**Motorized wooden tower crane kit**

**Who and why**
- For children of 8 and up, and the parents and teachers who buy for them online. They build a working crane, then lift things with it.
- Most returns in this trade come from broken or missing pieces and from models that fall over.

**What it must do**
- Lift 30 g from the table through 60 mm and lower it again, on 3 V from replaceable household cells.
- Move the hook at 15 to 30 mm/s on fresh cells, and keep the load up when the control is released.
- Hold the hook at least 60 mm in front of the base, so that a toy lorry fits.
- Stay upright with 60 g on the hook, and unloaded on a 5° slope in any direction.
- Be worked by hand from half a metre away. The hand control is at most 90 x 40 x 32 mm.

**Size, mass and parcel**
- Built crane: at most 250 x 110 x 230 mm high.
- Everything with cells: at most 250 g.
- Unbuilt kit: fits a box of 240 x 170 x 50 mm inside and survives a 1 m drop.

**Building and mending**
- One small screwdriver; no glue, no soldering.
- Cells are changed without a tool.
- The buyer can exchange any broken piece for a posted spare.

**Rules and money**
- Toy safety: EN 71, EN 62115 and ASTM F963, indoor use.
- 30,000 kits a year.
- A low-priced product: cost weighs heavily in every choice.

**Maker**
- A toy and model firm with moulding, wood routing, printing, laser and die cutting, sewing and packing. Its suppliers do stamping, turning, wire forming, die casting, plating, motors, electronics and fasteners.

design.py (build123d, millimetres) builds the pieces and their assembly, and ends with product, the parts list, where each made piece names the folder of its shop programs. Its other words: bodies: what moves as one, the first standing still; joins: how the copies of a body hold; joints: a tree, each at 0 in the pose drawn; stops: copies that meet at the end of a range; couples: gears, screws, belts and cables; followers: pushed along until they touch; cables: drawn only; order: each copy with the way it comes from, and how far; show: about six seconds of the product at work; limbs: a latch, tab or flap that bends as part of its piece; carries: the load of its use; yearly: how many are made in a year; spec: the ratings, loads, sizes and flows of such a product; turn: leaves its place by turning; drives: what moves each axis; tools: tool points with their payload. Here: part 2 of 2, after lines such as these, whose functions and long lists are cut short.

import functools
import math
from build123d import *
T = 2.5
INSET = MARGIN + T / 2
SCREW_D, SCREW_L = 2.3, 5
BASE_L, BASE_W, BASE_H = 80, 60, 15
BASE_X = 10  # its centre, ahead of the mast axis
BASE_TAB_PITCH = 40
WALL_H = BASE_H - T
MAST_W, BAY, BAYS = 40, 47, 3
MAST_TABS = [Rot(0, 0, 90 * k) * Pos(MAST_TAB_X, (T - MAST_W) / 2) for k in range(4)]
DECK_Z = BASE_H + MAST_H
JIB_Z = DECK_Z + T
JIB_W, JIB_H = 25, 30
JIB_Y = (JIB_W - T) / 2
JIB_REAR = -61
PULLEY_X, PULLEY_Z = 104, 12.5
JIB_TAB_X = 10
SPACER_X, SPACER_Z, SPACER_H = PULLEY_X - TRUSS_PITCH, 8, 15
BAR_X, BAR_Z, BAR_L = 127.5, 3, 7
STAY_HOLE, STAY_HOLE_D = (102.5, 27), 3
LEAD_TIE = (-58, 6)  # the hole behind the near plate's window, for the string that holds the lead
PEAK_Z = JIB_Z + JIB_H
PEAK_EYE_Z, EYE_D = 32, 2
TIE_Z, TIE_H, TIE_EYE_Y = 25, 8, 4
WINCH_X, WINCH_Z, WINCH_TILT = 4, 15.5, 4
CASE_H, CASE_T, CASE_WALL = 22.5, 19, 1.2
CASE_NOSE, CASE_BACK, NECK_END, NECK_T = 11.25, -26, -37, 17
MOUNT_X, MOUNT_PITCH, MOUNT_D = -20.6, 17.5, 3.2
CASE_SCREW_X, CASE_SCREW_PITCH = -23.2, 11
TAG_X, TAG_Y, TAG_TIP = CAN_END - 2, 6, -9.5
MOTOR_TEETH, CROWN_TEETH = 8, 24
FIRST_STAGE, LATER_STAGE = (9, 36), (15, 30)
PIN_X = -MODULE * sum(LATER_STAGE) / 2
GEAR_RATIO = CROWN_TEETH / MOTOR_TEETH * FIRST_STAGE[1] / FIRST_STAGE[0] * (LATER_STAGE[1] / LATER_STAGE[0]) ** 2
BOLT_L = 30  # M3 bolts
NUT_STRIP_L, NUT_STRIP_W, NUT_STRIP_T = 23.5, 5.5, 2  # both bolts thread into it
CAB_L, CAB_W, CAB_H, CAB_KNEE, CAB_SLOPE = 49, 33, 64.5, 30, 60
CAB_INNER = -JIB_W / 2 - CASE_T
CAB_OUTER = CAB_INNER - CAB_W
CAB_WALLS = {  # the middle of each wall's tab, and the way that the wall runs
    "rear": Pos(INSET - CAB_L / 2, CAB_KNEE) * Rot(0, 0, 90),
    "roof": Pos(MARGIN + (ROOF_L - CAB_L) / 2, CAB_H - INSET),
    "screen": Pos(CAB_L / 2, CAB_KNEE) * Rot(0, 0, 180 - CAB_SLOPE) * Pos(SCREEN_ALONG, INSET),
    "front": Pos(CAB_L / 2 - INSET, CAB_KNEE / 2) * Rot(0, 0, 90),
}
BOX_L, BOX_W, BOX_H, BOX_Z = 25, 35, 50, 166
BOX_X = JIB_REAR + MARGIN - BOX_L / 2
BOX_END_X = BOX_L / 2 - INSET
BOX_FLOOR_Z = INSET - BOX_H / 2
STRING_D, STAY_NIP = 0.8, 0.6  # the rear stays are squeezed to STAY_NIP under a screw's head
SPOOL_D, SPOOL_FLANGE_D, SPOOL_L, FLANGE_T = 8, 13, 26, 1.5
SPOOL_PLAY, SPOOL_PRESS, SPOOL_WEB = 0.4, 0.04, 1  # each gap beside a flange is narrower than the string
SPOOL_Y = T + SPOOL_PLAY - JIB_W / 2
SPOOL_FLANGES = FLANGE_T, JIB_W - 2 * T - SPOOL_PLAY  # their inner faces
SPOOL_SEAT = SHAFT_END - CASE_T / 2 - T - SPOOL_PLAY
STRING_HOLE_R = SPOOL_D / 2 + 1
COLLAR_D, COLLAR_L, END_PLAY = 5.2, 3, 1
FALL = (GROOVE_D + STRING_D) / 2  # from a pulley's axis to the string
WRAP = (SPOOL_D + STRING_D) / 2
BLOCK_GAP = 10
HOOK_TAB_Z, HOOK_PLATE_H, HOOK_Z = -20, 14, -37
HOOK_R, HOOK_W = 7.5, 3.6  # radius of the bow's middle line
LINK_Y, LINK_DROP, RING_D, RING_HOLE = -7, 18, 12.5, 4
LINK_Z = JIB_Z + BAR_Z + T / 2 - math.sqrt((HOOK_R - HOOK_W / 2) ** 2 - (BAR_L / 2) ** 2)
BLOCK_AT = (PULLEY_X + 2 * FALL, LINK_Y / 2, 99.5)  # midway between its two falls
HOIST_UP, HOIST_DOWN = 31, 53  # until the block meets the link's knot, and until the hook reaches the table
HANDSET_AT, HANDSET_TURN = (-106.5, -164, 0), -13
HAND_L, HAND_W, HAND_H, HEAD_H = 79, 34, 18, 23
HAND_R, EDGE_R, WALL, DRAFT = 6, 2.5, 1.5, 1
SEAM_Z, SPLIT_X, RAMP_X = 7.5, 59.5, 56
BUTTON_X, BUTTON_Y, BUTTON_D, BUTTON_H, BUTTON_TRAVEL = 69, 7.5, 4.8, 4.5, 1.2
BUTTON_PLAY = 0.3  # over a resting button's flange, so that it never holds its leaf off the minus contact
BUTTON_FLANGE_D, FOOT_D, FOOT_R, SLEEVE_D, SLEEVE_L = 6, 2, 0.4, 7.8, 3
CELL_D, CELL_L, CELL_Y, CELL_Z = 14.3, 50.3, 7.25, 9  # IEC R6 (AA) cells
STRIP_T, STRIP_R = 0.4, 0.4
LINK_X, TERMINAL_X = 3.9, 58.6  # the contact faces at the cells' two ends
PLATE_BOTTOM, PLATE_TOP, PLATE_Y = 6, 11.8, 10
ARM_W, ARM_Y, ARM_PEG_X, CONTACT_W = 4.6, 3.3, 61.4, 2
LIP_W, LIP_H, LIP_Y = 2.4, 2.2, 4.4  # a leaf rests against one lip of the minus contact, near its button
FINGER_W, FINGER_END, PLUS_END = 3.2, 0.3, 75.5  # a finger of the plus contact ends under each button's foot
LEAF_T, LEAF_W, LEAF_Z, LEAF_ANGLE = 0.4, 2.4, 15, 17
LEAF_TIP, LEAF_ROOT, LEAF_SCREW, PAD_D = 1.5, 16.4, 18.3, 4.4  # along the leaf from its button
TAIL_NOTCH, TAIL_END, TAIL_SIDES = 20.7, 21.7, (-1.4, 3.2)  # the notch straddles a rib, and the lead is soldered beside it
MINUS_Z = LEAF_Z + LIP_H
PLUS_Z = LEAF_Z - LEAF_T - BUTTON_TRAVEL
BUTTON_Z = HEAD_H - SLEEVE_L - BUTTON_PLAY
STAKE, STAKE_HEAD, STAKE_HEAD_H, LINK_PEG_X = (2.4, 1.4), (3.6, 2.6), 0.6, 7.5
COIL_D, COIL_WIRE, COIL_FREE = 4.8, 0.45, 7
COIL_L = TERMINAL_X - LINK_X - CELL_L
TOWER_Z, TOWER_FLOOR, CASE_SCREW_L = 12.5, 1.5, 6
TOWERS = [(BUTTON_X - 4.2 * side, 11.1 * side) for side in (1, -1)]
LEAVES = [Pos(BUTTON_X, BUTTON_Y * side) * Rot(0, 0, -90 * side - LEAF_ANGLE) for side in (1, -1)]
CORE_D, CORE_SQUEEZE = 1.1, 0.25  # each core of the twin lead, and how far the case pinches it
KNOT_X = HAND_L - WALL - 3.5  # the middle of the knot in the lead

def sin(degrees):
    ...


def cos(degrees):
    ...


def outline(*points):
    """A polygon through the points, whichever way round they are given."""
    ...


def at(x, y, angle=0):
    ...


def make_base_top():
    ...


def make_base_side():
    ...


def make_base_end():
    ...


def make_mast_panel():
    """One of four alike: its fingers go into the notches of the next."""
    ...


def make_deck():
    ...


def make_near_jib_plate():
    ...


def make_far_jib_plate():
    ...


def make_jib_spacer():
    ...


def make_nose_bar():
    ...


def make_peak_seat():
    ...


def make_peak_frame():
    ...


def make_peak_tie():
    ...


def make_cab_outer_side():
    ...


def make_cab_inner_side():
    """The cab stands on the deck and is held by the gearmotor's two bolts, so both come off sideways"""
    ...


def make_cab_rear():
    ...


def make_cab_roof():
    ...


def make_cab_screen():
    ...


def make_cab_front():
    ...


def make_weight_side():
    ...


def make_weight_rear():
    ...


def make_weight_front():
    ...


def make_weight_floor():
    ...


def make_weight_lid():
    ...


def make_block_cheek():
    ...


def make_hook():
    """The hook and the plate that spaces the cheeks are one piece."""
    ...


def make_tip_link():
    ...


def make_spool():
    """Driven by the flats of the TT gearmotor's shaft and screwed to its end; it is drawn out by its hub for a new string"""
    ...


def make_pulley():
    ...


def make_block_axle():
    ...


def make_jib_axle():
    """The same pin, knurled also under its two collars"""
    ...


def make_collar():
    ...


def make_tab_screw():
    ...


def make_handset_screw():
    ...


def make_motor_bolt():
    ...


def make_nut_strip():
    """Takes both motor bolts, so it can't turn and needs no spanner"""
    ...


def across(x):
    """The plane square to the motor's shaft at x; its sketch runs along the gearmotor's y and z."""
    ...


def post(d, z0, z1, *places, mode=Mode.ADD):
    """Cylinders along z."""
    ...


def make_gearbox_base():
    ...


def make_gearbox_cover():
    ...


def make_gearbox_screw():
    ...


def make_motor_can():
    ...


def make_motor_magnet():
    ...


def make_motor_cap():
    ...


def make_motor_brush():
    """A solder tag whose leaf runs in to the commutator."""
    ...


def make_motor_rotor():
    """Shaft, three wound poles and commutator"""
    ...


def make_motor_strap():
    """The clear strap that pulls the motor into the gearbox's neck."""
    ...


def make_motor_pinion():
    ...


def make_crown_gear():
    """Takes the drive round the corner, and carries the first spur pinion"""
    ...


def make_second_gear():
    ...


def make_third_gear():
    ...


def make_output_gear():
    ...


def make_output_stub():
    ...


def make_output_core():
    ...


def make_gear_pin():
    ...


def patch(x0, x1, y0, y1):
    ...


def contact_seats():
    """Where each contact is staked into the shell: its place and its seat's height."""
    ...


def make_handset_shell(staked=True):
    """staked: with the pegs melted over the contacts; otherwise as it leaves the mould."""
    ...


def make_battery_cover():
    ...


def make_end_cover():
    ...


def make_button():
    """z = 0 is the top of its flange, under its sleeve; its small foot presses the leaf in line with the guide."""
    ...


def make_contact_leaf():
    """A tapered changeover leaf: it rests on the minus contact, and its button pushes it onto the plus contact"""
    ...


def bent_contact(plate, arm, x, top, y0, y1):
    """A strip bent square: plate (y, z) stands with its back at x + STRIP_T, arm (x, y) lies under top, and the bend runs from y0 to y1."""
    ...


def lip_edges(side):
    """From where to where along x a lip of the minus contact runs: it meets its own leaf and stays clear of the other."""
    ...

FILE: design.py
def terminal_sketches(side, top):
    """The plate that meets a cell, and the arm that runs on to both leaves; side is 1 for minus and -1 for plus"""
    outer, y0, y1, half = STRIP_R + STRIP_T, ARM_Y - ARM_W / 2, ARM_Y + ARM_W / 2, CONTACT_W / 2
    with BuildSketch(mode=Mode.PRIVATE) as plate:
        add(outline(*((side * y, z) for y, z in ((y0, PLATE_BOTTOM), (PLATE_Y, PLATE_BOTTOM), (PLATE_Y, PLATE_TOP),
            (y1, PLATE_TOP), (y1, top - outer), (y0, top - outer)))))
        fillet(plate.vertices().filter_by(lambda v: v.Y < PLATE_TOP + 0.1), 0.5)
    with BuildSketch(mode=Mode.PRIVATE) as arm:
        x0, x1, root = TERMINAL_X + outer, ARM_PEG_X + 1.6 + CONTACT_W, LIP_Y - outer
        add(patch(x0, x1, side * y0, side * y1))
        add(patch(x1 - CONTACT_W, BUTTON_X if side > 0 else PLUS_END, -half, half))
        for leaf, way in zip(LEAVES, (1, -1)):
            if side > 0:
                add(patch(*lip_edges(way), -way * ARM_W / 2, way * root))
            else:
                add(leaf * patch(FINGER_END, BUTTON_Y / cos(LEAF_ANGLE), -FINGER_W / 2, FINGER_W / 2))
        fillet(arm.vertices().filter_by(lambda v: v.X > x0 + 0.1 and abs(abs(v.Y) - root) > 0.01), 0.3)
        with Locations(*(place for place, z in contact_seats() if z == top)):
            SlotOverall(STAKE[0] + 0.1, STAKE[1] + 0.1, mode=Mode.SUBTRACT)
    return plate.sketch, arm.sketch, TERMINAL_X, top, side * y0, side * y1


def link_sketches():
    """The plate that puts the cells in series, and its foot"""
    outer, top, half, x = STRIP_R + STRIP_T, HAND_H - WALL, ARM_W / 2, LINK_X - STRIP_T
    right = (PLATE_Y, PLATE_BOTTOM), (PLATE_Y, PLATE_TOP), (half, PLATE_TOP), (half, top - outer)
    with BuildSketch(mode=Mode.PRIVATE) as plate:
        add(outline(*right, *((-y, z) for y, z in right[::-1])))
        fillet(plate.vertices().filter_by(lambda v: v.Y < PLATE_TOP + 0.1), 0.5)
    with BuildSketch(mode=Mode.PRIVATE) as foot:
        add(patch(x + outer, LINK_PEG_X + 2.5, -half, half))
        fillet(foot.vertices().group_by(Axis.X)[-1], 0.5)
        with Locations((LINK_PEG_X, 0)):
            SlotOverall(STAKE[0] + 0.1, STAKE[1] + 0.1, mode=Mode.SUBTRACT)
    return plate.sketch, foot.sketch, x, top, -half, half


def make_minus_contact():
    strip, outer = bent_contact(*terminal_sketches(1, MINUS_Z)), STRIP_R + STRIP_T
    with BuildPart(mode=Mode.PRIVATE) as lip:
        with BuildSketch(across(min(lip_edges(1)) - BUTTON_X)):
            with Locations((LIP_Y - outer, MINUS_Z - outer)):
                Circle(outer)
                Circle(STRIP_R, mode=Mode.SUBTRACT)
                Rectangle(outer, outer, align=(Align.MIN, Align.MIN), mode=Mode.INTERSECT)
            add(patch(LIP_Y - STRIP_T, LIP_Y, LEAF_Z, MINUS_Z - outer))
        extrude(amount=LIP_W)
    with BuildPart() as p:
        add(strip)
        with Locations(at(BUTTON_X, 0), at(BUTTON_X, 0, 180)):
            add(lip.part)
    return p.part


def make_plus_contact():
    return bent_contact(*terminal_sketches(-1, PLUS_Z))


def make_cell_link():
    return bent_contact(*link_sketches())


def make_cell_spring():
    with BuildPart() as p:
        with BuildSketch():
            Circle(COIL_D / 2)
            Circle(COIL_D / 2 - COIL_WIRE, mode=Mode.SUBTRACT)
        extrude(amount=COIL_L)
    return p.part


def make_cell():
    with BuildPart() as p:
        post(CELL_D, 0, CELL_L - 1.2)
        chamfer(p.edges().filter_by(GeomType.CIRCLE), 0.4)
        post(5.1, CELL_L - 1.2, CELL_L)
    return p.part


# ======== Places
def lengthwise(x, y, z):
    """A plate that stands along the jib, with its middle plane at y."""
    return Location(Plane.XZ.offset(-y - T / 2)) * Pos(x, z)


def crosswise(x, y, z):
    """A plate that stands across the jib, with its middle plane at x."""
    return Location(Plane.YZ.offset(x - T / 2)) * Pos(y, z)


def level(x, y, z, angle=0):
    """A plate that lies flat, with its middle plane at z."""
    return Pos(x, y, z - T / 2) * Rot(0, 0, angle)


def facing(point, way):
    """A round part at point, with its z along way."""
    return Location(Plane(point, z_dir=way))


X, Y, Z = Vector(1, 0, 0), Vector(0, 1, 0), Vector(0, 0, 1)
CAB_Y = (CAB_INNER + CAB_OUTER) / 2
GEARMOTOR = Location(Plane((WINCH_X, (CAB_INNER - JIB_W / 2) / 2, JIB_Z + WINCH_Z), (cos(WINCH_TILT), 0, sin(WINCH_TILT)), Y))
SPOOL = GEARMOTOR * Pos(0, 0, SPOOL_Y - GEARMOTOR.position.Y)
HANDSET = Pos(HANDSET_AT) * Rot(0, 0, HANDSET_TURN)
BLOCK = Pos(BLOCK_AT)
PULLEY_AT = Vector(PULLEY_X, 0, JIB_Z + PULLEY_Z)
CAB_FRONT_AT = Vector(CAB_L / 2 - INSET, 0, JIB_Z + CAB_KNEE / 2)
STAY_SCREW_AT = Vector(BOX_X + BOX_END_X, 0, BOX_Z + BOX_H / 2)


def in_cab(wall):
    return Location(Plane.XZ.offset(-CAB_Y)) * Pos(0, JIB_Z) * CAB_WALLS[wall] * Location(Plane((0, -T / 2, 0), Z, Y))


def through_jib(x, z):
    return [facing((x, side * JIB_W / 2, z), Y * side) for side in (-1, 1)]


TAB_SCREWS = {  # each screw's head, and the way that it comes from
    "base": [facing((BASE_X + x, y, BASE_H), Z) for y in (INSET - BASE_W / 2, BASE_W / 2 - INSET) for x in (-BASE_TAB_PITCH / 2, BASE_TAB_PITCH / 2)],
    "mast foot": [facing(place.position + Z * WALL_H, -Z) for place in MAST_TABS],
    "mast head": [facing(place.position + Z * JIB_Z, Z) for place in MAST_TABS],
    "jib foot": [facing((x, y, DECK_Z), -Z) for y in (-JIB_Y, JIB_Y) for x in (-JIB_TAB_X, JIB_TAB_X)],
    "spacer": through_jib(SPACER_X, JIB_Z + SPACER_Z),
    "nose": through_jib(BAR_X, JIB_Z + BAR_Z),
    "seat": [facing((0, y, PEAK_Z), Z) for y in (-JIB_Y, JIB_Y)],
    "peak": through_jib(0, PEAK_Z + TIE_Z),
    "cab": [facing(CAB_FRONT_AT + Y * CAB_OUTER, -Y), facing(CAB_FRONT_AT + Y * CAB_INNER, Y)],
    "tail": [facing((JIB_REAR - T, y, JIB_Z + JIB_H / 2), -X) for y in (-JIB_Y, JIB_Y)],
    "weight": [facing((BOX_X + side * (BOX_END_X + T / 2), 0, BOX_Z + BOX_FLOOR_Z), X * side) for side in (-1, 1)],
    "lid": [facing(STAY_SCREW_AT + Z * STAY_NIP, Z)],
    "block": [BLOCK * facing((0, side * (BLOCK_GAP / 2 + T), HOOK_TAB_Z), Y * side) for side in (-1, 1)],
    "spool": [SPOOL * Pos(0, 0, SPOOL_SEAT + SPOOL_WEB)],
}

if __name__ == "__main__":
    base_side, base_end, mast_panel = make_base_side(), make_base_end(), make_mast_panel()
    peak_frame, weight_side, cheek = make_peak_frame(), make_weight_side(), make_block_cheek()
    pulley, collar, tab_screw, bolt = make_pulley(), make_collar(), make_tab_screw(), make_motor_bolt()
    gearbox_screw, magnet, brush = make_gearbox_screw(), make_motor_magnet(), make_motor_brush()
    button, leaf, spring, cell, handset_screw = make_button(), make_contact_leaf(), make_cell_spring(), make_cell(), make_handset_screw()
    assembly = Compound(children=[
        level(BASE_X, 0, BASE_H - T / 2) * make_base_top(),  # Base top-1
        *[lengthwise(BASE_X, side * (BASE_W / 2 - INSET), 0) * base_side for side in (-1, 1)],  # Base side
        *[crosswise(BASE_X + side * (BASE_L / 2 - INSET), 0, 0) * base_end for side in (-1, 1)],  # Base end
        *[Rot(0, 0, 90 * k) * lengthwise(0, (T - MAST_W) / 2, BASE_H) * mast_panel for k in range(4)],  # Mast panel
        level(0, 0, DECK_Z + T / 2) * make_deck(),  # Deck-1
        lengthwise(0, -JIB_Y, JIB_Z) * make_near_jib_plate(),  # Near jib plate-1
        lengthwise(0, JIB_Y, JIB_Z) * make_far_jib_plate(),  # Far jib plate-1
        crosswise(SPACER_X, 0, JIB_Z + SPACER_Z) * make_jib_spacer(),  # Jib spacer-1
        level(BAR_X, 0, JIB_Z + BAR_Z, 90) * make_nose_bar(),  # Nose bar-1
        level(0, 0, PEAK_Z - T / 2) * make_peak_seat(),  # Peak seat-1
        *[lengthwise(0, y, PEAK_Z) * peak_frame for y in (-JIB_Y, JIB_Y)],  # Peak frame
        crosswise(0, 0, PEAK_Z + TIE_Z) * make_peak_tie(),  # Peak tie-1
        lengthwise(0, CAB_OUTER + T / 2, JIB_Z) * make_cab_outer_side(),  # Cab outer side-1
        lengthwise(0, CAB_INNER - T / 2, JIB_Z) * make_cab_inner_side(),  # Cab inner side-1
        in_cab("rear") * make_cab_rear(),  # Cab rear-1
        in_cab("roof") * make_cab_roof(),  # Cab roof-1
        in_cab("screen") * make_cab_screen(),  # Cab screen-1
        in_cab("front") * make_cab_front(),  # Cab front-1
        *[lengthwise(BOX_X, side * (BOX_W - T) / 2, BOX_Z) * weight_side for side in (-1, 1)],  # Weight side
        crosswise(BOX_X - BOX_END_X, 0, BOX_Z) * make_weight_rear(),  # Weight rear-1
        crosswise(BOX_X + BOX_END_X, 0, BOX_Z) * make_weight_front(),  # Weight front-1
        level(BOX_X, 0, BOX_Z + BOX_FLOOR_Z) * make_weight_floor(),  # Weight floor-1
        level(BOX_X, 0, BOX_Z + (BOX_H - T) / 2) * make_weight_lid(),  # Weight lid-1
        lengthwise(BAR_X, LINK_Y, LINK_Z) * Pos(0, 0, T) * Rot(180, 0, 0) * make_tip_link(),  # Tip link-1
        *[BLOCK * lengthwise(0, side * (BLOCK_GAP + T) / 2, 0) * cheek for side in (-1, 1)],  # Block cheek
        BLOCK * crosswise(0, 0, HOOK_Z) * make_hook(),  # Hook-1
        *[facing(centre, Y) * pulley for centre in (PULLEY_AT, BLOCK_AT)],  # Pulley
        facing(PULLEY_AT, Y) * make_jib_axle(),  # Jib axle-1
        facing(Vector(BLOCK_AT) - Y * 1.5, Y) * make_block_axle(),  # Block axle-1
        *[facing((PULLEY_X, side * (JIB_W + END_PLAY + COLLAR_L) / 2, PULLEY_AT.Z), Y) * collar for side in (-1, 1)],  # Collar
        SPOOL * make_spool(),  # Spool-1
        *[place * tab_screw for places in TAB_SCREWS.values() for place in places],  # Tab screw
        *[GEARMOTOR * Pos(MOUNT_X, side * MOUNT_PITCH / 2, CASE_T / 2 + T) * bolt for side in (-1, 1)],  # Motor bolt
        GEARMOTOR * Pos(MOUNT_X, 0, -CASE_T / 2 - T - NUT_STRIP_T) * make_nut_strip(),  # Nut strip-1
        GEARMOTOR * make_gearbox_base(),  # Gearbox base-1
        GEARMOTOR * make_gearbox_cover(),  # Gearbox cover-1
        *[GEARMOTOR * facing((CASE_SCREW_X, side * CASE_SCREW_PITCH / 2, 2 - CASE_T / 2), -Z) * gearbox_screw for side in (-1, 1)],  # Gearbox screw
        GEARMOTOR * make_motor_can(),  # Motor can-1
        *[GEARMOTOR * Rot(turn, 0, 0) * magnet for turn in (0, 180)],  # Motor magnet
        GEARMOTOR * make_motor_cap(),  # Motor cap-1
        *[GEARMOTOR * Pos(TAG_X, 0) * Rot(0, 0, turn) * Pos(-TAG_X, 0) * brush for turn in (0, 180)],  # Motor brush
        GEARMOTOR * make_motor_strap(),  # Motor strap-1
        GEARMOTOR * make_motor_rotor(),  # Motor rotor-1
        GEARMOTOR * make_motor_pinion(),  # Motor pinion-1
        GEARMOTOR * Pos(PIN_X, 0) * make_gear_pin(),  # Gear pin-1
        GEARMOTOR * Pos(PIN_X, 0) * make_crown_gear(),  # Crown gear-1
        GEARMOTOR * make_second_gear(),  # Second gear-1
        GEARMOTOR * Pos(PIN_X, 0) * make_third_gear(),  # Third gear-1
        GEARMOTOR * make_output_gear(),  # Output gear-1
        GEARMOTOR * make_output_core(),  # Output core-1
        GEARMOTOR * make_output_stub(),  # Output stub-1
        HANDSET * make_handset_shell(),  # Handset shell-1
        HANDSET * make_battery_cover(),  # Battery cover-1
        HANDSET * make_end_cover(),  # End cover-1
        HANDSET * Pos(BUTTON_X, BUTTON_Y, BUTTON_Z) * button,  # Green button-1
        HANDSET * Pos(BUTTON_X, -BUTTON_Y, BUTTON_Z) * button,  # Red button-1
        *[HANDSET * Pos(0, 0, LEAF_Z) * place * leaf for place in LEAVES],  # Contact leaf
        HANDSET * make_minus_contact(),  # Minus contact-1
        HANDSET * make_plus_contact(),  # Plus contact-1
        HANDSET * make_cell_link(),  # Cell link-1
        *[HANDSET * facing((x, y, CELL_Z), way) * spring for x, y, way in ((TERMINAL_X, CELL_Y, -X), (LINK_X, -CELL_Y, X))],  # Cell spring
        *[HANDSET * facing((x, y, CELL_Z), way) * cell for x, y, way in ((TERMINAL_X - COIL_L, CELL_Y, -X), (LINK_X + COIL_L, -CELL_Y, X))],  # Cell
        *[HANDSET * facing((x, y, TOWER_Z - TOWER_FLOOR), -Z) * handset_screw for x, y in TOWERS],  # Handset screw
        *[HANDSET * place * facing((LEAF_SCREW, 0, LEAF_Z - LEAF_T), -Z) * handset_screw for place in LEAVES],  # Handset screw
    ])


# ======== The product
def screws(where, *which):
    """The names of the tab screws of one joint, or of some of them."""
    first = sum(len(TAB_SCREWS[name]) for name in list(TAB_SCREWS)[: list(TAB_SCREWS).index(where)])
    return [f"Tab screw-{first + k + 1}" for k in which or range(len(TAB_SCREWS[where]))]


def copies(name, count=2):
    return [f"{name}-{k + 1}" for k in range(count)]


def on(place, x, y, z):
    return (place * Pos(x, y, z)).position


def along(place, x, y, z):
    return on(place, x, y, z) - place.position


def put(names, way=None, travel=20):
    step = {"put": [names] if isinstance(names, str) else names}
    return step | {"from": way, "travel": travel} if way else step


def taut(*points, body="frame"):
    """A string that runs straight from point to point."""
    points = [Vector(p) for p in points]
    ways = [(b - a).normalized() for a, b in zip(points, points[1:])]
    through = [[body, points[0], ways[0]]]
    for a, b, way in zip(points, points[1:], ways):
        if (b - a).length > 10:
            through += [[body, a + way * 2, way], [body, b - way * 2, way]]
        through.append([body, b, way] if b is points[-1] else [body, b])
    return through


def round_pulley(body, centre, radius, angles, way):
    """The string round a pulley, at angles from +x toward +z; way is 1 if they rise."""
    return [[body, Vector(centre) + Vector(cos(a), 0, sin(a)) * radius, Vector(-sin(a), 0, cos(a)) * way] for a in angles]


EYE = Vector(BAR_X, LINK_Y, LINK_Z - LINK_DROP)
DEAD_END = EYE + Vector(-0.5, T / 2 + STRING_D, -RING_D / 2 - 0.5)


def hoist_string(turns=7):
    """From its knot on the tip link, under the block, over the jib pulley, round the spool and through its flange."""
    flange, pitch, last = SPOOL_Y + SPOOL_FLANGES[1], STRING_D + 0.1, 4 * turns + 2
    centres = [Vector(WINCH_X, flange - pitch * (0.7 + (last - k) / 4), JIB_Z + WINCH_Z) for k in range(last)]
    wound = [round_pulley("frame", centre, WRAP + 0.05, [90 + 90 * k], 1)[0] for k, centre in enumerate(centres)]
    tied = [["frame", on(SPOOL, 0, STRING_HOLE_R, z), Y] for z in (SPOOL_FLANGES[1], SPOOL_FLANGES[1] + FLANGE_T + STRING_D)]
    return [["frame", DEAD_END], *round_pulley("block", BLOCK_AT, FALL, (0, -45, -90, -135, -180), -1),
            *round_pulley("frame", PULLEY_AT, FALL, (0, 45, 90), 1), *wound, *tied]


def hoist_knot():
    """The loop through the tip link's eye, and its loose tail."""
    off = T / 2 + STRING_D / 2 + 0.1
    loop = (0, off, -1.6), (0, 0, -1.2), (0, -off, -1.6), (0, -off, -RING_D / 2), (0, 0, -RING_D / 2 - 1.2)
    tail = (2, 0, -11), (6, 0, -9), (7.5, 0, -4), (11, 0, -4), (17, 0, -8)
    return [["frame", DEAD_END], *(["frame", EYE + Vector(p)] for p in loop + tail)]


def rear_stay(side):
    """From under the head of the lid's screw to a loop through the peak's eye."""
    eye, screw = Vector(0, side * JIB_Y, PEAK_Z + PEAK_EYE_Z), STAY_SCREW_AT + Z * STAY_NIP / 2
    nipped = [screw + Vector(cos(a), side * sin(a), 0) * (SCREW_D + STRING_D) / 2 for a in (180, 135, 90)]
    loop = (-1.5, -2.2, 0), (0, -1.5, 0), (0, 1.8, 0.3), (0, 1.7, 3.5), (0, -1.7, 3.5), (0, -1.9, 1)
    return taut(*nipped, screw + Vector(2.6, side * 1.7, 0.3), *(eye + Vector(x, side * y, z) for x, y, z in loop))


def front_stay(side):
    """From a knot behind the peak's tie to a loop through the jib's top chord."""
    tie, eye = Vector(0, side * TIE_EYE_Y, PEAK_Z + TIE_Z), Vector(STAY_HOLE[0], side * JIB_Y, JIB_Z + STAY_HOLE[1])
    loop = (-2, 0, 3.7), (-0.5, 1.7, 3.5), (-0.5, 1.8, 0.9), (-0.5, -1.8, 0.9), (-0.5, -1.7, 3.5)
    return taut(tie - X * 2.2, tie + X * 1.5, *(eye + Vector(x, side * y, z) for x, y, z in loop))


def lead_tie():
    """Round the lead and the post behind the near plate's window, with its two ends knotted outside."""
    hole = Vector(LEAD_TIE[0], -JIB_Y, JIB_Z + LEAD_TIE[1])
    loop = [((2.8, -3.9, -0.5), -X), ((1.2, -3.9, -0.5), -X), ((0, -1.5, 0), Y), ((0, 1.5, 0), Y), ((2.2, 2.4, 0), X),
            ((4.6, 1.5, 0), -Y), ((4.6, -1.5, 0), -Y), ((2.8, -3.9, 0.5), -X), ((1.2, -3.9, 0.5), -X)]
    return [["frame", hole + Vector(p), way] for p, way in loop]


LEAD = [
    (-55, -29, 169), (-56, -22, 171), (-56, -16, 171.5), (-56, -13.8, 168), (-56, -13.7, 164.5), (-56, -13.7, 160),
    (-56, -14, 150), (-55, -15, 136), (-55, -16, 117), (-55, -16, 98), (-56, -15, 80), (-62, -4, 64),
    (-71, 8, 48), (-80, 20, 34), (-88, 30, 25), (-89, 38, 16), (-83, 42, 8), (-73, 42, 2),
    (-66, 31, 1), (-67, 10, 1), (-73, -5, 5), (-84, -13, 10), (-95, -17, 6), (-109, -28, 2),
    (-127, -38, 1), (-145, -42, 1), (-153, -28, 3), (-156, -13, 1), (-152, 4, 1),
    (-153, 26, 1), (-153, 48, 1), (-152, 69, 1), (-138, 84, 3), (-125, 76, 1), (-125, 54, 1), (-125, 32, 1),
    (-125, 11, 1), (-116, -6, 2), (-116, -30, 5), (-109, -39, 10), (-100, -42, 15), (-99, -52, 12),
    (-102, -71, 7), (-103, -93, 2), (-97, -106, 1), (-85, -121, 1), (-60, -143, 1), (-34, -159, 4),
]


def lead_core(side):
    """One core of the twin lead, from a motor tag, through an overhand knot inside the handset, to a contact leaf."""
    motor = [on(GEARMOTOR, TAG_X, -side * TAG_Y, TAG_TIP), on(GEARMOTOR, TAG_X - 4, -side * 3 + 2, TAG_TIP - 1.5)]
    run = [Vector(p) + Vector(0.8, -0.3, 0.5) * side * CORE_D / 2 for p in LEAD]
    y = side * CORE_D / 2
    handset = [(HAND_L + 9 + y, 11, SEAM_Z + 1), (HAND_L + 8 + y, 2 - y, SEAM_Z), (HAND_L + 1, -y, SEAM_Z), (HAND_L - WALL - 0.5, -y, SEAM_Z)]
    knot = [(KNOT_X + (2 + cos(3 * t)) * sin(2 * t), sin(3 * t) - y, SEAM_Z - 1 + (2 + cos(3 * t)) * cos(2 * t)) for t in range(30, 331, 20)]
    inside = [(70.5, 0.5, 9.5), (72.5, 4, 10.5), (73, 8, 10.5), (73, 11.5, 11.5)] if side < 0 else [(69, -1.5, 8), (66, -3.5, 9), (65, -8, 10.5), (65, -11.5, 11.5)]
    solder = on(Pos(0, 0, LEAF_Z) * LEAVES[side < 0], TAIL_END - 0.8, TAIL_SIDES[1] - 1, -LEAF_T - CORE_D / 2)
    return [["frame", p] for p in motor + run + [on(HANDSET, *p) for p in handset + knot + inside + [solder]]]


def wind(degrees, seconds):
    return {"move": {"winch": degrees, "jib pulley": degrees * WRAP / FALL, "block pulley": -degrees * WRAP / FALL / 2},
            "seconds": seconds, "steady": True}


def made(name, material, finish, **more):
    return {name: {"folder": name.lower().replace(" ", "_"), "material": material, "finish": finish, **more}}


WOODEN = [
    "Base top", "Base side", "Base end", "Mast panel", "Deck",
    "Near jib plate", "Far jib plate", "Jib spacer", "Nose bar", "Peak seat", "Peak frame", "Peak tie",
    "Cab outer side", "Cab inner side", "Cab rear", "Cab roof", "Cab screen", "Cab front",
    "Weight side", "Weight rear", "Weight front", "Weight floor", "Weight lid", "Tip link", "Block cheek", "Hook",
]
GEARMOTOR_NAME = f"TT gearmotor 3 V 1.1 A, 130 motor with {GEAR_RATIO:.0f}:1 gearbox"
GEARMOTOR_PARTS = {  # material, finish, grams, copies
    "Gearbox base": ("ABS", "#c8f03c plastic", 2.9, 1),
    "Gearbox cover": ("ABS", "#c8f03c plastic", 2.8, 1),
    "Gearbox screw": ("steel", "blackened steel", 0.4, 2),
    "Motor can": ("steel", "zinc steel", 6.5, 1),
    "Motor magnet": ("ferrite", "dark grey paint", 2, 2),
    "Motor cap": ("PA6", "black plastic", 0.8, 1),
    "Motor brush": ("phosphor bronze", "brass", 0.06, 2),
    "Motor strap": ("PVC", "clear", 0.5, 1),
    "Motor rotor": ("copper", "copper", 7, 1),
    "Motor pinion": ("acetal (POM)", "white plastic", 0.06, 1),
    "Gear pin": ("steel", "steel", 0.45, 1),
    "Crown gear": ("acetal (POM)", "white plastic", 0.5, 1),
    "Second gear": ("acetal (POM)", "white plastic", 1, 1),
    "Third gear": ("acetal (POM)", "white plastic", 0.65, 1),
    "Output gear": ("acetal (POM)", "white plastic", 0.9, 1),
    "Output core": ("steel", "steel", 0.65, 1),
    "Output stub": ("acetal (POM)", "white plastic", 0.5, 1),
}
HOIST_RATIO = math.radians(WRAP) / 2  # mm of hook travel a degree of the spool, on two falls
CAB_PANELS = ["Cab rear-1", "Cab roof-1", "Cab screen-1", "Cab front-1"]
JIB_PLATES = ["Near jib plate-1", "Far jib plate-1"]
CONTACTS = ["Minus contact-1", "Plus contact-1", "Cell link-1"]
PRESSED = [  # each of the first is pressed into each of the second
    (copies("Base side"), ["Base top-1", *copies("Base end")]), (copies("Mast panel", 4), ["Base top-1", "Deck-1"]),
    (JIB_PLATES, ["Deck-1", "Peak seat-1", "Weight front-1"]), (["Jib spacer-1", "Nose bar-1"], JIB_PLATES),
    (copies("Peak frame"), ["Peak seat-1"]), (["Peak tie-1"], copies("Peak frame")),
    (CAB_PANELS, ["Cab inner side-1", "Cab outer side-1"]),
    (["Weight rear-1", "Weight front-1", "Weight floor-1"], copies("Weight side")), (["Weight floor-1"], ["Weight rear-1", "Weight front-1"]),
    (["Weight front-1"], ["Weight lid-1"]),
    (["Hook-1"], copies("Block cheek")), (["Jib axle-1"], ["Pulley-1", *copies("Collar")]), (["Block axle-1"], ["Pulley-2"]),
    (["Output gear-1"], ["Spool-1"]),
]
LEAF_SWING = math.degrees(math.atan(BUTTON_TRAVEL / (LEAF_ROOT - FOOT_D / 2 + FOOT_R)))
BUTTONS = {"green": 0, "red": 1}

pieces = {}
for wooden in WOODEN:
    pieces |= made(wooden, "plywood", "maple")
pieces |= made("Pulley", "PP", "white plastic") | made("Spool", "acetal (POM)", "white plastic")
pieces |= made("Collar", "LDPE", "#f47a20 plastic")
pieces |= made("Nut strip", "steel", "zinc steel")
pieces |= made("Jib axle", "cold-heading steel C10C", "nickel") | made("Block axle", "cold-heading steel C10C", "nickel")
pieces |= made("Handset shell", "ABS", "#1c1d20 plastic", set=True)
pieces |= made("Battery cover", "ABS", "#1c1d20 plastic") | made("End cover", "ABS", "#1c1d20 plastic")
pieces |= made("Green button", "ABS", "#7fd05a plastic", folder="button") | made("Red button", "ABS", "#e02418 plastic", folder="button")
pieces |= made("Contact leaf", "phosphor bronze", "phosphor bronze", flexible=True) | made("Cell spring", "spring steel", "nickel")
for contact in ("Minus contact", "Plus contact", "Cell link"):
    pieces |= made(contact, "brass C260", "nickel")
pieces |= {part: {"bought": GEARMOTOR_NAME, "material": material, "finish": finish, "grams": grams}
           for part, (material, finish, grams, _) in GEARMOTOR_PARTS.items()}
pieces |= {"Tab screw": {"bought": f"TAPPING {SCREW_D}x{SCREW_L}"}, "Handset screw": {"bought": f"TAPPING 2x{CASE_SCREW_L}"},
           "Motor bolt": {"bought": f"ISO7045 M3x{BOLT_L}"},
           "Cell": {"bought": "CELL AA", "grams": 23}}

product = {
    "name": "Motorized plywood tower crane kit",
    "yearly": 30000,
    "pieces": pieces,
    "bodies": {
        "frame": ["Base top-1"],  # with the handset, which lies loose at the end of its lead
        "winch": ["Output gear-1", "Output core-1", "Output stub-1", "Spool-1", *screws("spool")],
        "third gear": ["Third gear-1"],
        "second gear": ["Second gear-1"],
        "crown gear": ["Crown gear-1"],
        "rotor": ["Motor rotor-1", "Motor pinion-1"],
        "jib pulley": ["Pulley-1", "Jib axle-1", *copies("Collar")],
        "block": ["Hook-1", *copies("Block cheek"), *screws("block")],
        "block pulley": ["Pulley-2", "Block axle-1"],
        "green button": ["Green button-1"],
        "red button": ["Red button-1"],
    },
    "joins": [[a, b, "press"] for firsts, seconds in PRESSED for a in firsts for b in seconds]
    + [[contact, "Handset shell-1", "stake"] for contact in CONTACTS]
    + [["Cell spring-1", "Minus contact-1", "solder"], ["Cell spring-2", "Cell link-1", "solder"],
       ["Battery cover-1", "Handset shell-1", "snap"],
       ["Tip link-1", "Nose bar-1", "linked"]],  # an open hook: it swings and slides on the bar, and the string's pull keeps it on
    "joints": [
        # The winch turns without end and has no limit switch: its range is what takes the hook from end to end
        {"name": "winch", "type": "hinge", "on": "frame", "moves": "winch", "at": GEARMOTOR.position, "axis": Y,
         "range": [round(-HOIST_UP / HOIST_RATIO), round(HOIST_DOWN / HOIST_RATIO)]},
        {"name": "third gear", "type": "hinge", "on": "frame", "moves": "third gear", "at": on(GEARMOTOR, PIN_X, 0, 0), "axis": Y},
        {"name": "second gear", "type": "hinge", "on": "frame", "moves": "second gear", "at": GEARMOTOR.position, "axis": Y},
        {"name": "crown gear", "type": "hinge", "on": "frame", "moves": "crown gear", "at": on(GEARMOTOR, PIN_X, 0, 0), "axis": Y},
        {"name": "rotor", "type": "hinge", "on": "frame", "moves": "rotor", "at": on(GEARMOTOR, CASE_BACK, 0, 0), "axis": along(GEARMOTOR, 1, 0, 0)},
        {"name": "jib pulley", "type": "hinge", "on": "frame", "moves": "jib pulley", "at": PULLEY_AT, "axis": Y},
        # The block hangs in two falls, midway between the knot at DEAD_END and the jib pulley, and is free to swing and twist
        {"name": "hoist", "type": "cord", "on": "frame", "moves": "block", "at": DEAD_END, "axis": -Z, "range": [-HOIST_UP, HOIST_DOWN]},
        {"name": "block pulley", "type": "hinge", "on": "block", "moves": "block pulley", "at": BLOCK_AT, "axis": Y},
        *({"name": f"{colour} button", "type": "slide", "on": "frame", "moves": f"{colour} button",
           "at": on(HANDSET * LEAVES[k], 0, 0, HEAD_H), "axis": -Z, "range": [-BUTTON_PLAY, BUTTON_TRAVEL]}
          for colour, k in BUTTONS.items()),
    ],
    # A leaf rests on the minus contact with 1.3 N. It leaves it at 0.9 N on the button, and lands on the plus contact at 2.9 N and 400 MPa.
    # That landing ends the stroke: foot, leaf, finger and anvil stand in line, so the rest of the thumb's force presses the contact.
    # The leaf is then 0.75 mm clear of the minus contact, and still 0.4 if both contacts lie 0.2 nearer.
    "limbs": [{"name": f"{colour} leaf", "of": f"Contact leaf-{k + 1}", "box": [[-LEAF_TIP - 1, -PAD_D, -1], [LEAF_ROOT, PAD_D, 1]],
               "at": on(HANDSET * LEAVES[k], LEAF_ROOT, 0, LEAF_Z - LEAF_T / 2),
               "axis": along(HANDSET * LEAVES[k], 0, -1, 0), "range": [0, LEAF_SWING]} for colour, k in BUTTONS.items()],
    "followers": [{"joint": f"{colour} leaf", "between": [f"{colour} leaf", f"{colour.title()} button-1"], "toward": -1} for colour in BUTTONS],
    "stops": [{"joint": f"{colour} button", "at": -BUTTON_PLAY, "between": [f"{colour.title()} button-1", "Handset shell-1"]} for colour in BUTTONS]
    + [{"joint": f"{colour} button", "at": BUTTON_TRAVEL, "between": [f"{colour.title()} button-1", f"{colour} leaf"]} for colour in BUTTONS]
    + [{"joint": f"{colour} leaf", "at": LEAF_SWING, "between": [f"{colour} leaf", "Plus contact-1"]} for colour in BUTTONS],
    "couples": [
        {"follows": "third gear", "drive": "winch", "ratio": -LATER_STAGE[1] / LATER_STAGE[0], "between": ["Third gear-1", "Output gear-1"]},
        {"follows": "second gear", "drive": "third gear", "ratio": -LATER_STAGE[1] / LATER_STAGE[0], "between": ["Second gear-1", "Third gear-1"]},
        {"follows": "crown gear", "drive": "second gear", "ratio": -FIRST_STAGE[1] / FIRST_STAGE[0], "between": ["Crown gear-1", "Second gear-1"]},
        {"follows": "rotor", "drive": "crown gear", "ratio": -CROWN_TEETH / MOTOR_TEETH, "between": ["Motor pinion-1", "Crown gear-1"]},
        {"follows": "hoist", "drive": "winch", "ratio": HOIST_RATIO, "drum": "Spool-1"},
    ],
    # The speed is that without load, and the peak is the stalled torque
    "drives": [{"joint": "winch", "by": ["Motor can-1", "Motor rotor-1"], "rated": 0.012, "peak": 0.04, "speed": 600, "brake": False}],
    "tools": [{"on": "Hook-1", "at": on(BLOCK, 0, 0, HOOK_Z - HOOK_R + HOOK_W / 2), "payload_kg": 0.03}],
    # The crane tips forward under about 90 g on the hook, and toward its cab on a slope of 6.4 degrees
    "carries": [{"on": ["Hook-1"], "newtons": 0.3}],
    # Supply: two AA cells in series, 3 V; the motor takes 0.15 A running free and 1.1 A stalled.
    # The cells are alkaline, and each leaf breaks from minus well before it makes on plus, so no button shorts them.
    # There is no fuse yet against a lasting stall.
    # There is no other rail, and no brake, encoder, sensor or fan.
    # Motor: each core of the twin lead (0.14 mm2, 2 A) runs from one tag to one contact leaf. A leaf rests on the minus contact,
    # and its button moves it to the plus contact, so green winds in and red pays out.
    # Stop: letting go cuts the supply and shorts the motor, which brakes it.
    # A knot behind the case's notch takes a pull on the lead at the handset; at the motor a string ties it to the jib.
    "cables": [
        *({"d": STRING_D, "finish": "white plastic", "through": length} for length in (hoist_string(), hoist_knot(), lead_tie())),
        *({"d": STRING_D, "finish": "white plastic", "through": stay(side)} for stay in (rear_stay, front_stay) for side in (-1, 1)),
        *({"d": CORE_D, "finish": "#d2d0ca plastic", "through": lead_core(side)} for side in (-1, 1)),
    ],
    "order": [
        put("Base top-1"), put(copies("Base end"), -Z), put(copies("Base side"), -Z), put(screws("base"), Z),
        {"group": "mast", "steps": [put("Mast panel-1"), put("Mast panel-2", X), put("Mast panel-3", Y), put("Mast panel-4", -X)]},
        put("@mast", Z), put(screws("mast foot"), -Z),
        {"group": "jib", "steps": [  # the deck is screwed to the jib on the bench, where its underside is free
            put("Near jib plate-1"), put(["Jib spacer-1", "Nose bar-1"], Y), put(screws("spacer", 0) + screws("nose", 0), -Y),
            {"group": "jib sheave", "steps": [put("Jib axle-1"), put("Pulley-1", Y, 25)]}, put("@jib sheave", Y),
            put("Far jib plate-1", Y), put(screws("spacer", 1) + screws("nose", 1), Y), put("Collar-1", -Y), put("Collar-2", Y),
            put("Weight front-1", -X), put(screws("tail"), -X), put("Weight floor-1", -X), put(screws("weight", 1), X),
            put("Weight rear-1", -X), put(screws("weight", 0), -X),
            put("Weight side-1", -Y), put("Weight side-2", Y), put("Weight lid-1", Z), put(screws("lid"), Z),
            put("Deck-1", -Z), put(screws("jib foot"), -Z),
        ]},

        put("@jib", Z), put(screws("mast head"), Z, 40),
        # The gearmotor covers one of the mast's screws, so it follows them
        put([name for part, (*_, count) in GEARMOTOR_PARTS.items() for name in copies(part, count)], -Y, 60),
        {"group": "cab", "steps": [put("Cab inner side-1"), put("Cab front-1", -Y), put(screws("cab", 1), Y)]},
        put("@cab", -Y, 40), put("Nut strip-1", -Y, 35), put(copies("Motor bolt"), Y, 60),
        put("Spool-1", Y, 30), put(screws("spool"), Y, 30),
        put(CAB_PANELS[:1], -Y), put(CAB_PANELS[1:2], -Y), put(CAB_PANELS[2:3], -Y), put("Cab outer side-1", -Y), put(screws("cab", 0), -Y),
        put("Peak seat-1", Z), put(screws("seat"), Z),
        {"group": "peak", "steps": [put("Peak tie-1"), put("Peak frame-1", -Y), put("Peak frame-2", Y),
                                    put(screws("peak", 0), -Y), put(screws("peak", 1), Y)]}, put("@peak", Z),
        {"put": ["Tip link-1"], "path": [[0, 0, 4], [3, 0, 3.5], [20, 0, 0]]},
        {"group": "block", "steps": [
            put("Hook-1"), put("Block cheek-2", Y), put(screws("block", 1), Y),
            {"group": "block sheave", "steps": [put("Block axle-1"), put("Pulley-2", Y, 25)]}, put("@block sheave", -Y),
            put("Block cheek-1", -Y), put(screws("block", 0), -Y),
        ]},
        put("@block", -Z),
        {"group": "handset", "steps": [
            put("Handset shell-1"), put(["Green button-1", "Red button-1"], -Z, 25),
            {"group": "link", "steps": [put("Cell link-1"), put("Cell spring-2", along(HANDSET, 1, 0, 0))]}, put("@link", -Z),
            {"group": "minus", "steps": [put("Minus contact-1"), put("Cell spring-1", along(HANDSET, -1, 0, 0))]}, put("@minus", -Z),
            put(copies("Contact leaf"), -Z), put(copies("Handset screw", 4)[2:], -Z), put("Plus contact-1", -Z),
            put("End cover-1", -Z), put(copies("Handset screw"), -Z), put("Cell-1", -Z), put("Cell-2", -Z),
            {"put": ["Battery cover-1"], "turn": {"at": on(HANDSET, SPLIT_X, 0, WALL), "axis": along(HANDSET, 0, -1, 0), "angle": 7.5},
             "path": [along(HANDSET, -3, 0, 0), Z * -20]},
        ]},
        put("@handset", Z),
    ],
    "show": [
        {"move": {"red button": BUTTON_TRAVEL}, "seconds": 0.3},
        wind(1320, 2.2),
        {"move": {"red button": 0}, "seconds": 0.3},
        {"move": {"green button": BUTTON_TRAVEL}, "seconds": 0.3},
        wind(-780, 3.5),
        {"move": {"green button": 0}, "seconds": 0.3},
    ],
    "spec": {
        "grams": 185,
        "volts": 3,
        "work": [{"drive": "winch", "by": "motor", "out": "hoist", "travel": 60, "newtons": 0.3, "rated": 12}],
    },
}
